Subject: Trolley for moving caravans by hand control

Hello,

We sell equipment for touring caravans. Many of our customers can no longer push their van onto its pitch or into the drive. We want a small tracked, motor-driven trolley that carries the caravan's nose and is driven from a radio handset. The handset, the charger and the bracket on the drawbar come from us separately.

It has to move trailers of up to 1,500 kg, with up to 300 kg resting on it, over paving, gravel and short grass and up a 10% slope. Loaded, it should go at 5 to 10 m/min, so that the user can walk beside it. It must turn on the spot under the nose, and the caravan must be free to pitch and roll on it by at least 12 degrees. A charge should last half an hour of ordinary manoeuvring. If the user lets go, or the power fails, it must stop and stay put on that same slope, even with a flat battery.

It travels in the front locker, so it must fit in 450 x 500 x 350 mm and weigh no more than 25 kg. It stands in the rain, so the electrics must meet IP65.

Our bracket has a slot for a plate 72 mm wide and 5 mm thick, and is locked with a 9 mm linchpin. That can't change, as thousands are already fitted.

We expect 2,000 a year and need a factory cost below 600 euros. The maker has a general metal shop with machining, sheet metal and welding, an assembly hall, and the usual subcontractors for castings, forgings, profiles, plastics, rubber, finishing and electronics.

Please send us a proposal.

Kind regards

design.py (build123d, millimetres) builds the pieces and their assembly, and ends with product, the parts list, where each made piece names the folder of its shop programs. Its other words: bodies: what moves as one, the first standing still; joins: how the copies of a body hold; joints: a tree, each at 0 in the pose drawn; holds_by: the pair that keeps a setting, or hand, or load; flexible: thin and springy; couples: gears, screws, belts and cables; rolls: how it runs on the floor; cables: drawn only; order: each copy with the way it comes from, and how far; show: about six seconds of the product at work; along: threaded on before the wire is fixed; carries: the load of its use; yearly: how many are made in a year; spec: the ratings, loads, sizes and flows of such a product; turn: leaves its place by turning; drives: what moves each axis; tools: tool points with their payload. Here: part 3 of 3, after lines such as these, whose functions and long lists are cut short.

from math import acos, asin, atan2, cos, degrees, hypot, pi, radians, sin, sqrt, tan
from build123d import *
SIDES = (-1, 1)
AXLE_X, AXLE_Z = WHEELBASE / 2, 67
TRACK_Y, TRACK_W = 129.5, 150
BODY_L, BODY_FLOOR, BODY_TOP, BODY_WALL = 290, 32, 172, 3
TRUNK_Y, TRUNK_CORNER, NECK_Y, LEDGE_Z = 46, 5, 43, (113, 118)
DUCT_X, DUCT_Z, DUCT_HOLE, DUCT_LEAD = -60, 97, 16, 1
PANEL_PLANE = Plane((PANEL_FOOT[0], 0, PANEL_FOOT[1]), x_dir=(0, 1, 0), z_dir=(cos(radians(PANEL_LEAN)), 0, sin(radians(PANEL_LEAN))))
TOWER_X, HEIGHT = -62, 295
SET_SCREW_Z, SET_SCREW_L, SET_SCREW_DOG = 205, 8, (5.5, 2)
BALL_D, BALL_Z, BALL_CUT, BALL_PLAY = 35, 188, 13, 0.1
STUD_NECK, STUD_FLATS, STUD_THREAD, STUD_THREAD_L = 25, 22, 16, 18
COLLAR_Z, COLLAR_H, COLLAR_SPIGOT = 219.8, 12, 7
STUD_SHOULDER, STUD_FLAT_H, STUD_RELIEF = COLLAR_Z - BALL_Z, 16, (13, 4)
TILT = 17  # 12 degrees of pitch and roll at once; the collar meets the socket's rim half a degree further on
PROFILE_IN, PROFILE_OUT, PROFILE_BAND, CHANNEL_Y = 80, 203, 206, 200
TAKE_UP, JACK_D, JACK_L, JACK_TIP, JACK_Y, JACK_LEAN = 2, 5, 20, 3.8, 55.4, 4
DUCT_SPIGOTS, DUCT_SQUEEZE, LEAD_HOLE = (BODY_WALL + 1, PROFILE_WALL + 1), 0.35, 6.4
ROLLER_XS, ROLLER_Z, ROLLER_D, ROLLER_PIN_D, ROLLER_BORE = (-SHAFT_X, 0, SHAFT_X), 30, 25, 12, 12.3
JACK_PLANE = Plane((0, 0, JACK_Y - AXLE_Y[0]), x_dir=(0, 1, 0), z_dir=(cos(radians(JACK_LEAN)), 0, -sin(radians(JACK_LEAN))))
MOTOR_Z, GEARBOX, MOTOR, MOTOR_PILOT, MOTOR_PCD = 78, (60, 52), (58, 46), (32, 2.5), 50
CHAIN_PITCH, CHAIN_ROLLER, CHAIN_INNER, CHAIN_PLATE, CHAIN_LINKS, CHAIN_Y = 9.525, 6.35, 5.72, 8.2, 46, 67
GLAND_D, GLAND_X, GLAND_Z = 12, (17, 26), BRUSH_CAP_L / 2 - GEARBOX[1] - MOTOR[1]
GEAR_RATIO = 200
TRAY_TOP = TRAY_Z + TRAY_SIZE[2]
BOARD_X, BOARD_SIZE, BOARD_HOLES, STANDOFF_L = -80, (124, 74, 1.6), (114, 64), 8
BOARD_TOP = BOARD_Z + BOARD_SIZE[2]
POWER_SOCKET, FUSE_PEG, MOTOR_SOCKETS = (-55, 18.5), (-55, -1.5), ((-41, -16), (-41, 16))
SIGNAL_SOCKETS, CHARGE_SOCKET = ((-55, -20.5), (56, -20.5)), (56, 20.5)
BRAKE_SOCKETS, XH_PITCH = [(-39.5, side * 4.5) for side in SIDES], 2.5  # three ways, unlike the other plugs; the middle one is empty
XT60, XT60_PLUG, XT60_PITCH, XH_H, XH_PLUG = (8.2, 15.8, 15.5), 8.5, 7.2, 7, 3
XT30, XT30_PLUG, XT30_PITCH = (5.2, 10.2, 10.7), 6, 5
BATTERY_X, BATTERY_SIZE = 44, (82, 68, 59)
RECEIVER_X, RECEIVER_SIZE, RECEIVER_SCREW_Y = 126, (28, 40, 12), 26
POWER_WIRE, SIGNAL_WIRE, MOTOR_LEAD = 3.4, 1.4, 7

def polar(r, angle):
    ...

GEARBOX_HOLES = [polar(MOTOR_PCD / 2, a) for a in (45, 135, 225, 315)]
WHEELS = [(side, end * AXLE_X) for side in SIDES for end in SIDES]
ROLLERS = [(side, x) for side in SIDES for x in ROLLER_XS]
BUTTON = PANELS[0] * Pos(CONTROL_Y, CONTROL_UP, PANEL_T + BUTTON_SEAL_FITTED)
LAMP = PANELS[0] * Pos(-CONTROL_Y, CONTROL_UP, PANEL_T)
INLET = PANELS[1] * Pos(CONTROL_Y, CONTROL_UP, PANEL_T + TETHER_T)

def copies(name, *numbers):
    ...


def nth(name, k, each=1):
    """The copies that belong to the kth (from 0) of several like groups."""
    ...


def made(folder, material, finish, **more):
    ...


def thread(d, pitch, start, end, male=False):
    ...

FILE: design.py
def put(what, way=None, travel=None, **more):
    return {"put": [what] if isinstance(what, str) else what, **({"from": list(way), "travel": travel} if way else {}), **more}


def group(name, *steps):
    return {"group": name, "steps": list(steps)}


HANDS = ("left", "right")
WHEEL_NAMES = [f"{hand} {kind}" for hand in HANDS for kind in ("idler", "track")]
ROLLER_NAMES = [f"{hand} roller {n}" for hand in HANDS for n in (1, 2, 3)]
UP, DOWN, FRONT, REAR = (0, 0, 1), (0, 0, -1), (-1, 0, 0), (1, 0, 0)
PANEL_WAYS = [(end * PANEL_PLANE.z_dir.X, 0, PANEL_PLANE.z_dir.Z) for end in SIDES]
# A maker's version for short-time duty, with a splined shaft and a potted lead of 2 x 1.5 and 2 x 0.25 mm2 that ends in the plugs of motor and brake; it bears 31 Nm for short peaks
GEARMOTOR = (f"DC gear motor 14.4 V 135 W (S2 10 min) with thermal cut-out, planetary {GEAR_RATIO}:1, 60 mm, 21 Nm, sealed IP67, "
             "with spring-applied power-off brake 0.3 Nm on the motor shaft (coil 14.4 V 41 ohm)")
BUNG = "sealing cap with pull tab and tether for a 5.5 mm DC socket"
EXTRUSION, ANODISED, GALVANISED, ZINC = "aluminium 6063-T6", "#dcdddb anodised aluminium", "#b9bdbc zinc steel", "zinc steel"
BLACK, MILD, STRUCTURAL = "#0d0d10 plastic", "mild steel S235", "structural steel S355"
STAINLESS = {"material": "stainless steel 304", "finish": "stainless steel"}


def wheel_body(k):
    drive = nth("Chain wheel", k // 2) + nth("Chain wheel screw", k // 2, 4) if k % 2 else []
    return nth("Wheel hub", k) + [copy for name in ("Sprocket half", "Sprocket insert", "Sprocket screw", "Bearing outer ring") for copy in nth(name, k, 2)] + drive


def wheel_steps(k):
    """A wheel without its outer half, which follows the track."""
    side, name = WHEELS[k][0], WHEEL_NAMES[k]
    out, back = (0, side, 0), (0, -side, 0)
    bearing = lambda n: copies("Bearing inner ring", 2 * k + n) + copies("Bearing outer ring", 2 * k + n)
    drive = [put(nth("Chain wheel", k // 2), back, 20), put(nth("Chain wheel screw", k // 2, 4), back, 25)] if k % 2 else []
    return [group(name + " half", put(copies("Sprocket half", 2 * k + 1)), put(nth("Sprocket insert", k, 2), out, 12)),
            group(name + " wheel", put(nth("Wheel hub", k)), put(f"@{name} half", back, 90), put(bearing(1), back, 20), put(bearing(2), out, 20), put(nth("Axle", k), out, 160), *drive)]


def track_unit_steps(k):
    side, hand = SIDES[k], HANDS[k]
    out, back = (0, side, 0), (0, -side, 0)
    shims, clips, screws = nth("Shim", k, 4), nth("Axle circlip", k, 4), nth("Motor screw", k, 8)
    rollers = [step for n in range(3 * k, 3 * k + 3) for step in (
        group(ROLLER_NAMES[n], put(nth("Roller pin", n)), put(nth("Roller", n), out, 120)), put("@" + ROLLER_NAMES[n], DOWN, 30),
        put(copies("Roller washer", 2 * n + 1), back, 10), put(copies("Roller bolt", 2 * n + 1), back, 20),
        put(copies("Roller washer", 2 * n + 2), out, 10), put(copies("Roller bolt", 2 * n + 2), out, 20))]
    jacks = [put(jack, (end * JACK_PLANE.z_dir.X, side * JACK_PLANE.z_dir.Z, 0), 40) for jack, end in zip(nth("Jack screw", k, 2), SIDES)]
    return [
        *wheel_steps(2 * k), *wheel_steps(2 * k + 1),
        group(hand + " drive", put(nth("Gearmotor", k) + nth("Gearmotor shaft", k)), put(nth("Motor plate", k), back, 30), put(screws[:4], back, 25)),
        # The endless chain is laid round pinion and chain wheel on the bench, and the three go onto the spline together
        group(hand + " chain set", put(f"@{hand} track wheel"), put(nth("Pinion", k), back, 25), put(nth("Chain", k), in_place="wound")),
        group(hand + " bar", put(nth("Inner bar", k)), put(nth("Pinion bearing inner ring", k) + nth("Pinion bearing outer ring", k), out, 10)),
        group(hand + " unit", put(nth("Side profile", k)), put(nth("Long spacer", k, 2), back, 10), *rollers, put(f"@{hand} drive", back, 120), put(screws[4:], back, 25),
              put(f"@{hand} chain set", back, 160), put(nth("Pinion shim", k) + [shims[2]], back, 15), put(f"@{hand} bar", back, 15),
              put(shims[0], out, 10), put(f"@{hand} idler wheel", out, 160), *jacks, put(clips[::2], back, 10),
              put(nth("Inner cover", k), back, 35), put(nth("Inner cover screw", k, 2), back, 12), put(nth("Guide clip", 2 + k, 2), back, 10), put(nth("Inner clip screw", k, 4), back, 12)),
        group(hand + " belt", put(nth("Track cord", k)), put(nth("Track", k), in_place="poured")),  # the rubber is pressed round the cord in its mould
        put(nth("Shaft seal", k, 2), out, 160), put(nth("Short spacer", k, 2), out, 160), put(nth("Shim", 4 + k, 2), out, 160), put(nth("Cable grommet", k), out, 170),
        put(f"@{hand} unit", out, 160),  # the plugs of motor and brake are passed through the grommet first, one after the other
        put(f"@{hand} belt", out, 170),  # with the idler slid in, the guide lifts over the profile and the rollers into its grooves
        put(copies("Sprocket half", 4 * k + 2, 4 * k + 4), out, 75), put(nth("Sprocket screw", k, 4), out, 75), put(shims[1::2], out, 15), put(nth("Axle bar", k, 2), out, 15),
        put(clips[1::2], out, 10), put(nth("Bar bolt", k, 2), out, 25), put(nth("Guide clip", k, 2), out, 10), put(nth("Clip screw", k, 4), out, 15),
        put(nth("Side cover", k), out, 20), put(nth("Cover screw", k, 4), out, 25)]


def cap_steps(k, name):
    way = (FRONT, REAR)[k]
    return [put(nth("Cap gasket", k), way, 60), put(f"@{name} cap", way, 60), put(nth("Seal washer", k, 3), way, 60), put(nth("Cap screw", k, 3), way, 60)]


def cable(d, colour, *points):
    return {"d": d, "finish": colour + " rubber", "through": [["frame", [round(v, 2) for v in at], list(way)] for at, way in points]}


def plug_top(at, rise, dy=0):
    return BOARD_X + at[0], at[1] + dy, BOARD_TOP + rise


SIGNAL_RISE = XH_H + XH_PLUG
BATTERY_FRONT, BATTERY_BACK = (BATTERY_X + end * BATTERY_SIZE[0] / 2 for end in SIDES)
LANE_Y, BEND_R = (BATTERY_SIZE[1] / 2 + TRUNK_Y - BODY_WALL) / 2, 26
GLAND_Y, ARCH_Z = PROFILE_IN - GLAND_Z, DUCT_Z + BEND_R


def gearmotor_way(k):
    """From the gland, through the grommet, to a point above the motor's socket."""
    side, (x, y, _) = SIDES[k], plug_top(MOTOR_SOCKETS[k], 0)
    web, inward_way = TRUNK_Y - DUCT_SPIGOTS[0], (0, -side, 0)
    return [((-GLAND_X[1], side * GLAND_Y, MOTOR_Z), FRONT), ((DUCT_X + 2, side * (GLAND_Y - 27), DUCT_Z - 6), (-0.15, -side, 0.35)),
            ((DUCT_X, side * (PROFILE_IN + 20), DUCT_Z), inward_way), ((DUCT_X, side * web, DUCT_Z), inward_way), ((DUCT_X, side * (web - BEND_R), ARCH_Z), UP),
            (((DUCT_X + x) / 2, y, ARCH_Z + 28), FRONT), ((x, y, ARCH_Z), DOWN)]


def motor_lead(k):
    return cable(MOTOR_LEAD, "black", *gearmotor_way(k), (plug_top(MOTOR_SOCKETS[k], XT30[2] + XT30_PLUG), DOWN))


def brake_core(k, pole):
    """It runs inside the jacket of the motor's lead, and leaves it above the motor's plug."""
    x, y, z = plug_top(BRAKE_SOCKETS[k], SIGNAL_RISE)
    return cable(SIGNAL_WIRE, "blue" if pole > 0 else "brown", *gearmotor_way(k), ((x + pole * XH_PITCH, y, z), DOWN))


def battery_lead(pole):
    end = plug_top(POWER_SOCKET, XT60[2] + XT60_PLUG, pole * XT60_PITCH / 2)
    return cable(POWER_WIRE, "black" if pole > 0 else "red", ((BATTERY_FRONT, 27 + 2 * pole, end[2] + 12), FRONT), ((DUCT_X, 31 + 2 * pole, end[2] + 16), FRONT),
                 ((end[0] + 17, 29 + 3 * pole, end[2] + 22), (-1, -0.4, 0)), (end, DOWN))


def panel_lead(n, part, x, depth):
    """It loops under the deck, so that the cap can be laid aside while its plug is worked."""
    start, end, y = (part * Pos(x, 0, -depth)).position, plug_top(SIGNAL_SOCKETS[0], SIGNAL_RISE, 2.5 * n - 3.75), 1.6 * n - 6
    return cable(SIGNAL_WIRE, ("yellow", "yellow", "green", "black")[n], (start, REAR), ((-BODY_L / 2, 0.4 * start.Y + 0.8 * n, 134), (0.4, 0, 1)),
                 ((-115, y, 151), REAR), ((-95, y, 138), DOWN), ((-120, y - 2, 125), (-1, -0.2, 0)), (end, DOWN))


def charge_lead(pole):
    """It loops behind the battery, so that the cap lies beside the tray until the tray is in."""
    start, end, z = (INLET * Pos(pole * 1.5, 0, -13)).position, plug_top(CHARGE_SOCKET, SIGNAL_RISE, pole * 1.25), 106 + 1.2 * pole
    return cable(2, "red" if pole > 0 else "black", (start, FRONT), ((BODY_L / 2 - 4, start.Y - 8, 134), (-0.2, -0.6, 1)), ((RECEIVER_X - 1.2 * pole, -15, 146), (-0.5, -1, 0)),
                 ((RECEIVER_X - 12 - 1.2 * pole, -30, 128), DOWN), ((RECEIVER_X - 12, 0, z + 4), (0, 1, 0)), ((BATTERY_BACK, LANE_Y, z), FRONT),
                 ((BATTERY_FRONT, LANE_Y, z + 4), FRONT), ((end[0] + 9, end[1] + 7, z + 14), (-1, -0.8, 0)), (end, DOWN))


def receiver_lead(n, colour):
    end, z = plug_top(SIGNAL_SOCKETS[1], SIGNAL_RISE, 2.5 * n - 3.75), 102 + 1.6 * n
    return cable(SIGNAL_WIRE, colour, ((RECEIVER_X - RECEIVER_SIZE[0] / 2, 1.6 * n - 12, TRAY_TOP + 9), FRONT), ((BATTERY_BACK + 14, -26, z - 3), (-0.4, -1, 0.2)),
                 ((BATTERY_BACK, -LANE_Y, z), FRONT), ((BATTERY_FRONT, -LANE_Y, z + 4), FRONT), ((end[0] + 9, end[1] - 7, z + 13), (-1, 0.8, 0)), (end, DOWN))

PLUGS = [(kind, n) for kind, count in (("Power", 1), ("Motor", 2), ("Brake", 2), ("Signal", 2), ("Charge lead", 1)) for n in range(1, count + 1)]

product = {
    "name": "Robot Trolley 1500 tracked caravan mover",
    "yearly": 2000,
    "pieces": {
        "Centre body": made("centre_body", EXTRUSION, ANODISED),
        "End cap": made("end_cap", "ASA", "#1c1c20 plastic"),
        "Cap gasket": made("cap_gasket", "foam", "black foam"),
        "Control panel": made("control_panel", "ASA", "#b9b7c0 plastic"),
        "Charging panel": made("charging_panel", "ASA", "#1c1c20 plastic"),
        "Rating label": made("rating_label", "PET", "#cfd6e2 plastic"),
        "Socket plate": made("socket_plate", "aluminium 6061-T6", "#d0d1cf aluminium"),
        "Socket": made("socket", "aluminium 6061-T6", "#d0d1cf aluminium"),
        "Foot": made("foot", "stainless steel 303", "stainless steel"),
        "Retaining ring": made("retaining_ring", "steel C45", "blackened steel"),
        "Ball seat": made("ball_seat", "phosphor bronze", "bronze"),
        "Ball stud": made("ball_stud", "alloy steel 42CrMo4", "chrome", threads=[thread(STUD_THREAD, 2, (0, 0, STUD_SHOULDER + STUD_THREAD_L), (0, 0, STUD_SHOULDER + STUD_RELIEF[1]), True)]),
        "Collar": made("collar", MILD, GALVANISED, threads=[thread(STUD_THREAD, 2, (0, 0, 0), (0, 0, COLLAR_H + COLLAR_SPIGOT))]),
        "Tower tube": made("tower_tube", MILD, GALVANISED),
        "Tower plate": made("tower_plate", STRUCTURAL, GALVANISED),
        "Lower ear": made("lower_ear", STRUCTURAL, GALVANISED),
        "Cross shaft": made("cross_shaft", "aluminium 7075-T6", "aluminium"),
        "Short spacer": made("short_spacer", "aluminium 6061-T6", "aluminium"),
        "Long spacer": made("long_spacer", "aluminium 6061-T6", "aluminium"),
        "Cable grommet": made("cable_grommet", "rubber EPDM", "black rubber"),
        "Side profile": made("side_profile", EXTRUSION, ANODISED),
        "Inner bar": made("inner_bar", "aluminium 7075-T6", "dark grey anodised aluminium"),
        "Axle bar": made("axle_bar", STRUCTURAL, ZINC),
        "Axle": made("axle", "steel C45", "blackened steel"),
        "Wheel hub": made("wheel_hub", EXTRUSION, "aluminium"),
        "Sprocket half": made("sprocket_half", "PA6-GF30", "#e4e4ea plastic"),
        "Chain wheel": made("chain_wheel", "steel C45", "blackened steel"),
        "Pinion": made("pinion", "steel C45", "blackened steel"),
        "Motor plate": made("motor_plate", "aluminium 6061-T6", "aluminium"),
        "Roller": made("roller", "acetal (POM)", "#e4e4e0 plastic"),
        "Roller pin": made("roller_pin", "aluminium 7075-T6", "dark grey anodised aluminium"),
        "Track": made("track", "rubber NR", "#1b1b1d rubber"),
        "Guide clip": made("guide_clip", "stainless steel 304", "polished stainless steel"),
        "Side cover": made("side_cover", "ASA", BLACK),
        "Inner cover": made("inner_cover", "ASA", BLACK),
        "Tray": made("tray", "aluminium 5052-H32", "aluminium"),
        "Battery strap": made("battery_strap", "aluminium 5052-H32", "aluminium"),
        "Battery pad": made("battery_pad", "foam", "dark grey foam"),
        "Controller board": made("controller_board", "FR4", "green plastic"),
        "Gearmotor": {"bought": GEARMOTOR, "material": "steel", "finish": "steel", "grams": 1650, "threads": [thread(5, 0.8, (x, y, 0), (x, y, -10)) for x, y in GEARBOX_HOLES]},
        "Gearmotor shaft": {"bought": GEARMOTOR, "material": "steel", "finish": "steel", "grams": 55},
        "Track cord": {"bought": "endless aramid cord sleeve 845 x 140, wound on a nylon facing, rubberised", "material": "fabric", "finish": "#1b1b1d fabric", "grams": 165},
        "Chain": {"bought": f"roller chain 06B-1, {CHAIN_LINKS} links riveted endless, greased", "material": "steel", "finish": "blackened steel", "grams": 180},
        "Bearing inner ring": {"bought": "BEARING 6004"},
        "Bearing outer ring": {"bought": "BEARING 6004"},
        "Shim": {"bought": "shim washer DIN 988 20x28x1", "material": "steel", "finish": "steel"},
        "Axle circlip": {"bought": "circlip DIN 471 20x1.2", "material": "spring steel", "finish": "blackened steel", "flexible": True},
        "Pinion bearing inner ring": {"bought": "BEARING 6901"},
        "Pinion bearing outer ring": {"bought": "BEARING 6901"},
        "Pinion shim": {"bought": "shim washer DIN 988 12x18x1.2", "material": "steel", "finish": "steel"},
        "Sprocket insert": {"bought": "INSERT M4x8"},
        "Shaft seal": {"bought": "ORING 19.5x2", "material": "rubber NBR"},
        "Ball seal": {"bought": "ORING 34x2", "material": "rubber NBR"},  # 90 Shore A, squeezed by 20%; its drag keeps the empty tower where it is set
        "Seal washer": {"bought": "bonded seal washer 4.2 x 9, stainless with an EPDM lip", **STAINLESS},
        "Socket bung": {"bought": BUNG, "material": "rubber EPDM", "finish": "black rubber"},
        "Bung tether": {"bought": BUNG, "material": "rubber EPDM", "finish": "black rubber"},
        "Linchpin": {"bought": "linchpin DIN 11023 9 mm with spring clip ring", "material": "steel", "finish": "brass"},
        "Linchpin ring": {"bought": "linchpin DIN 11023 9 mm with spring clip ring", "material": "spring steel", "finish": "brass", "flexible": True},
        # The machine screws of the track units, the set screws, the lip screws and the ball stud go in with medium-strength threadlocker
        "Bar bolt": {"bought": "ISO4017 M8x20", "finish": ZINC},
        "Roller bolt": {"bought": "ISO4017 M6x16", "finish": ZINC},
        "Roller washer": {"bought": "ISO7089 M6", "finish": ZINC},
        "Clip screw": {"bought": "ISO4762 M4x10", **STAINLESS},
        "Cover screw": {"bought": "ISO7045 M4x12", **STAINLESS},
        "Lip screw": {"bought": "ISO7380 M4x16", **STAINLESS},
        "Inner cover screw": {"bought": "ISO7380 M4x8", **STAINLESS},
        "Inner clip screw": {"bought": "ISO7380 M4x8", **STAINLESS},
        "Sprocket screw": {"bought": "ISO4762 M4x16", **STAINLESS},
        "Jack screw": {"bought": "flat point set screw ISO 4026 M5x20, self-locking by a nylon patch to DIN 267-28", **STAINLESS, "threads": [thread(JACK_D, 0.8, (0, 0, 0), (0, 0, -JACK_L), True)]},
        "Chain wheel screw": {"bought": "ISO7380 M5x16", "finish": ZINC},
        "Motor screw": {"bought": "ISO10642 M5x12", "finish": ZINC},
        "Cap screw": {"bought": "TAPPING 4.2x19", **STAINLESS},
        "Set screw": {"bought": "dog point set screw ISO 4028 M8x8", "material": "steel", "finish": "blackened steel",
                      "threads": [thread(8, 1.25, (0, 0, 0), (0, 0, SET_SCREW_DOG[1] - SET_SCREW_L), True)]},
        "Tray screw": {"bought": "ISO7045 M3x6", "finish": ZINC},
        "Standoff": {"bought": "STANDOFF M3x8"},
        "Clinch nut": {"bought": "CLINCH M3"},
        "Start stop button": {"bought": "latching push button switch 12 mm IP67 24 V 2 A", "material": "PA6", "finish": "grey plastic", "grams": 5, "threads": [thread(12, 0.75, (0, 0, 0), (0, 0, -9), True)]},
        "Button seal": {"bought": "panel seal for a 12 mm push button", "material": "rubber EPDM", "finish": "black rubber"},
        "Button nut": {"bought": "panel nut M12x0.75", "material": "brass", "finish": "chrome", "threads": [thread(12, 0.75, (0, 0, 0), (0, 0, -2))]},
        "Socket nut": {"bought": "panel nut M8x1", "material": "brass", "finish": "chrome", "threads": [thread(8, 1, (0, 0, 0), (0, 0, -2))]},
        "Status lamp": {"bought": "sealed panel indicator LED 5 mm, green, 20 mA", "material": "PC", "finish": "green plastic"},
        "Charging socket": {"bought": "JACK 5.5x2.1"},
        "Battery": {"bought": "Li-ion battery pack 4S3P 14.8 V 6.6 Ah 45 A with protection board and thermistor", "material": "PVC", "finish": "#2456a8 plastic", "grams": 620},
        "Receiver": {"bought": "2.4 GHz radio receiver module 5 V 0.2 W, two channels, with fail-safe", "material": "ABS", "finish": "dark grey plastic", "grams": 15},
        "Power socket": {"bought": "connector XT60 board socket 60 A", "material": "PA6", "finish": "yellow plastic", "grams": 3},
        "Power plug": {"bought": "connector XT60 cable plug 60 A", "material": "PA6", "finish": "yellow plastic", "grams": 4},
        "Motor socket": {"bought": "connector XT30 board socket 30 A", "material": "PA6", "finish": "yellow plastic", "grams": 1},
        "Motor plug": {"bought": "connector XT30 cable plug 30 A", "material": "PA6", "finish": "yellow plastic", "grams": 1},
        "Brake socket": {"bought": "connector JST XH 3-way header 3 A", "material": "PA6", "finish": "white plastic"},
        "Brake plug": {"bought": "connector JST XH 3-way plug 3 A", "material": "PA6", "finish": "white plastic"},
        "Signal socket": {"bought": "connector JST XH 4-way header 3 A", "material": "PA6", "finish": "white plastic"},
        "Signal plug": {"bought": "connector JST XH 4-way plug 3 A", "material": "PA6", "finish": "white plastic"},
        "Charge lead socket": {"bought": "connector JST XH 2-way header 3 A", "material": "PA6", "finish": "white plastic"},
        "Charge lead plug": {"bought": "connector JST XH 2-way plug 3 A", "material": "PA6", "finish": "white plastic"},
    },
    "bodies": {
        "frame": ["Centre body-1"],
        **{name: wheel_body(k) for k, name in enumerate(WHEEL_NAMES)},
        **{hand + " pinion": [f"{name}-{k + 1}" for name in ("Gearmotor shaft", "Pinion", "Pinion shim", "Pinion bearing inner ring")] for k, hand in enumerate(HANDS)},
        **{name: nth("Roller", k) for k, name in enumerate(ROLLER_NAMES)},
        "tower": ["Ball stud-1", "Collar-1", "Tower tube-1", "Tower plate-1", "Lower ear-1", "Linchpin-1", "Linchpin ring-1"],
    },
    "joins": [
        # TIG fillet on the socket, MIG on the tower
        ["Socket-1", "Socket plate-1", "weld"], ["Collar-1", "Tower tube-1", "weld"], ["Tower plate-1", "Tower tube-1", "weld"], ["Lower ear-1", "Tower tube-1", "weld"],
        *[[f"Track-{n}", f"Track cord-{n}", "overmould"] for n in (1, 2)],
        ["Ball seat-1", "Foot-1", "press"],
        ["Linchpin-1", "Tower plate-1", "rests"],  # its ring springs shut over the ears and locks it
        ["Control panel-1", "End cap-1", "glue"], ["Charging panel-1", "End cap-2", "glue"], ["Rating label-1", "Centre body-1", "glue"],
        ["Status lamp-1", "Control panel-1", "glue"],
        ["Socket bung-1", "Charging socket-1", "press"],  # pushed in and pulled out by hand
        ["Battery pad-1", "Battery-1", "glue"], ["Battery pad-1", "Battery strap-1", "glue"],
        *[[ring, f"Wheel hub-{k + 1}", "press"] for k in range(4) for ring in nth("Bearing outer ring", k, 2)],
        *[[insert, f"Sprocket half-{2 * k + 1}", "press"] for k in range(4) for insert in nth("Sprocket insert", k, 2)],  # heat-set: the nylon flows into their knurls
        *[[spacer, f"Side profile-{k + 1}", "press"] for k in (0, 1) for spacer in nth("Long spacer", k, 2)],
        *[[f"Pinion bearing outer ring-{n}", f"Inner bar-{n}", "press"] for n in (1, 2)],
        *[[clip, f"Axle-{k + 1}", "snap"] for k in range(4) for clip in nth("Axle circlip", k, 2)],
        *[[part, "Tray-1", "press"] for part in nth("Standoff", 0, 4) + nth("Clinch nut", 0, 6)],  # self-clinching: the sheet flows into their grooves
        *[[f"{kind} socket-{n}", "Controller board-1", "solder"] for kind, n in PLUGS],
        # The plugs hold by their sprung contacts and ramps, and come out by hand
        *[[f"{kind} plug-{n}", f"{kind} socket-{n}", "press"] for kind, n in PLUGS],
    ],
    "joints": [
        *[{"name": name, "type": "hinge", "on": "frame", "moves": name, "at": [x, side * TRACK_Y, AXLE_Z], "axis": [0, -1, 0]} for name, (side, x) in zip(WHEEL_NAMES, WHEELS)],
        *[{"name": hand + " pinion", "type": "hinge", "on": "frame", "moves": hand + " pinion", "at": [0, side * CHAIN_Y, MOTOR_Z], "axis": [0, -1, 0]} for hand, side in zip(HANDS, SIDES)],
        *[{"name": name, "type": "hinge", "on": "frame", "moves": name, "at": [x, side * TRACK_Y, ROLLER_Z], "axis": [0, -1, 0]} for name, (side, x) in zip(ROLLER_NAMES, ROLLERS)],
        {"name": "tower", "type": "ball", "on": "frame", "moves": "tower", "at": [TOWER_X, 0, BALL_Z], "axis": [0, 0, 1],
         "range": {"tilt": [-TILT, TILT], "lean": [-TILT, TILT], "turn": [-180, 180]}, "holds_by": ["Ball seal-1", "Ball stud-1"]},
    ],
    "couples": [
        *[{"follows": hand + " pinion", "drive": hand + " track", "between": [f"Pinion-{k + 1}", f"Chain wheel-{k + 1}"], "belt": f"Chain-{k + 1}"} for k, hand in enumerate(HANDS)],
        # The rollers are turned by friction alone, on the tips of the belt's teeth
        *[{"follows": name, "drive": HANDS[k // 3] + " track", "between": [f"Roller-{k + 1}", f"Sprocket half-{4 * (k // 3) + 4}"], "belt": f"Track-{k // 3 + 1}"} for k, name in enumerate(ROLLER_NAMES)],
        *[{"follows": hand + " idler", "drive": hand + " track", "between": [f"Sprocket half-{4 * k + 2}", f"Sprocket half-{4 * k + 4}"], "belt": f"Track-{k + 1}"} for k, hand in enumerate(HANDS)],
    ],
    "rolls": {"along": [-1, 0, 0], "wheels": [[hand + " track", f"Sprocket half-{4 * k + 4}"] for k, hand in enumerate(HANDS)]},
    # 0.152 Nm at 8500 rpm and 12.5 A from the motor, 70% through the gearbox, 96% through the chain (11 to 26); the bridges limit the current to 18 A
    "drives": [{"joint": hand + " track", "by": [f"Gearmotor-{k + 1}", f"Gearmotor shaft-{k + 1}"], "rated": 48, "peak": 70, "speed": 136, "brake": True} for k, hand in enumerate(HANDS)],
    "tools": [{"on": "Tower plate-1", "at": [TOWER_X, 0, HEIGHT], "payload_kg": 300}],
    "carries": [{"on": ["Tower plate-1"], "newtons": 2950, "at": [TOWER_X, 0, HEIGHT]}],
    # Rails: 14.8 V from the battery (45 A peak) by 2.5 mm2 leads to J3 and the 40 A fuse; 14.8 V, 0.9 A behind a 2 A fuse and the start/stop button, for the brakes and U6; 5 V, 0.1 A from U6.
    # Left motor: bridge Q1 to Q4, gate drivers U1, U2, socket J1. Right motor: Q5 to Q8, U3, U4, J2. 12.5 A rated and 18 A peak each, by their own leads through the grommets.
    # A Kelvin-wired shunt lies in each motor's lead; amplifiers U7 and U8 give U5 40 mV an amp either way, driving or braking, and U5 holds the limit. There is no encoder.
    # Parking brakes: left J7, right J8, 0.4 A each, by two more cores of each motor's lead; Q11 switches both coils, and D3 lies across them. With no current the springs hold.
    # U5 lifts the brakes only while it drives, and holds them at half voltage. It stops the motors by the bridges, then drops the brakes; at once if the rail leaves 11 to 17.5 V.
    # Start/stop button and status lamp (switched by Q9): J4. The button cuts the brakes' coils and the 5 V rail; pull-downs then cut both motors from the supply and short them.
    # Receiver: J5, two channels and 5 V through Q10, which also feeds U7 and U8; U5 switches it off after three idle minutes. Charging socket: J6, 16.8 V 2 A, through a fuse and a diode to the pack.
    "cables": [
        *[motor_lead(k) for k in (0, 1)],
        *[brake_core(k, pole) for k in (0, 1) for pole in SIDES],
        *[battery_lead(pole) for pole in SIDES],
        *[panel_lead(n, *lead) for n, lead in enumerate(((BUTTON, 2.2, 19.1), (BUTTON, -2.2, 19.1), (LAMP, 1.25, 11), (LAMP, -1.25, 11)))],
        *[charge_lead(pole) for pole in SIDES],
        *[receiver_lead(n, colour) for n, colour in enumerate(("red", "white", "blue", "black"))],
    ],
    "order": [
        put("Centre body-1"), put(nth("Cross shaft", 0, 2), (0, -1, 0), 260),
        *track_unit_steps(0), *track_unit_steps(1),
        group("socket", put("Socket plate-1"), put("Socket-1", UP, 10)), put("@socket", FRONT, 150), put(nth("Lip screw", 0, 2), UP, 15), put("Rating label-1", UP, 20),
        group("control panel", put("Control panel-1"), put("Button seal-1", PANEL_WAYS[0], 10), put(["Start stop button-1", "Status lamp-1"], PANEL_WAYS[0], 25),
              put("Button nut-1", [-v for v in PANEL_WAYS[0]], 25)),
        group("charging panel", put("Charging panel-1"), put("Bung tether-1", PANEL_WAYS[1], 10), put("Charging socket-1", PANEL_WAYS[1], 20),
              put("Socket nut-1", [-v for v in PANEL_WAYS[1]], 20), put("Socket bung-1", PANEL_WAYS[1], 15)),
        *[group(name + " cap", put(nth("End cap", k)), put(f"@{name} panel", PANEL_WAYS[k], 30)) for k, name in enumerate(("control", "charging"))],
        group("controller", put("Controller board-1"), put([f"{kind} socket-{n}" for kind, n in PLUGS], UP, 10)),
        group("battery", put("Battery-1"), put("Battery pad-1", UP, 10)),
        group("tray", put("Tray-1"), put(nth("Standoff", 0, 4) + nth("Clinch nut", 0, 6), DOWN, 12), put("@controller", UP, 20), put(nth("Tray screw", 0, 4), UP, 25),
              put("@battery", UP, 30), put("Battery strap-1", UP, 70), put(nth("Tray screw", 1, 4), UP, 70), put("Receiver-1", UP, 20), put(copies("Tray screw", 9, 10), UP, 20),
              put(["Signal plug-2", "Charge lead plug-1"], UP, 15)),
        put("@tray", REAR, 300), *cap_steps(1, "charging"),
        # At the front mouth; the battery is plugged in last
        *[put(plug, path=[[0, 0, 26], [-40, 0, 0]]) for plug in ("Brake plug-1", "Brake plug-2", "Motor plug-1", "Motor plug-2", "Signal plug-1", "Power plug-1")], *cap_steps(0, "control"),
        group("tower head", put("Tower tube-1"), put("Collar-1", DOWN, 15), put("Lower ear-1", REAR, 30), put("Tower plate-1", UP, 10)),
        group("seat", put("Ball seat-1"), put("Ball seal-1", UP, 10)),
        group("tower", put("Foot-1"), put("Ball stud-1", DOWN, 70), put("@seat", DOWN, 20), put("Retaining ring-1", UP, 50), put("@tower head", UP, 25)),
        put("@tower", UP, 45), *[put(f"Set screw-{k + 1}", (*polar(1, 90 * k), 0), 15) for k in range(4)],
        put(["Linchpin-1", "Linchpin ring-1"], UP, 50),
    ],
    "show": [
        {"move": {"roll": 330}, "seconds": 2.7},
        {"move": {"tower.turn": 90}, "seconds": 0.8},
        {"move": {"roll": 240, "tower.tilt": 10}, "seconds": 0.8},
        {"move": {"roll": 150, "tower.tilt": -10}, "seconds": 0.8},
        {"move": {"roll": 75, "tower.tilt": 0, "tower.lean": 10}, "seconds": 0.7},
        {"move": {"roll": 0, "tower.turn": 0, "tower.lean": 0}, "seconds": 0.9},
    ],
    "spec": {"size": [390, 440, None], "grams": 20600, "volts": 14.8, "watts": 195, "ip": 65, "run_hours": 0.5,
             "loads": [{"on": "Tower plate-1", "newtons": 2950, "way": [0, 0, -1], "at": [TOWER_X, 0, HEIGHT]},
                       {"joint": "left track", "newton_metres": 48}, {"joint": "right track", "newton_metres": 48}]},
}
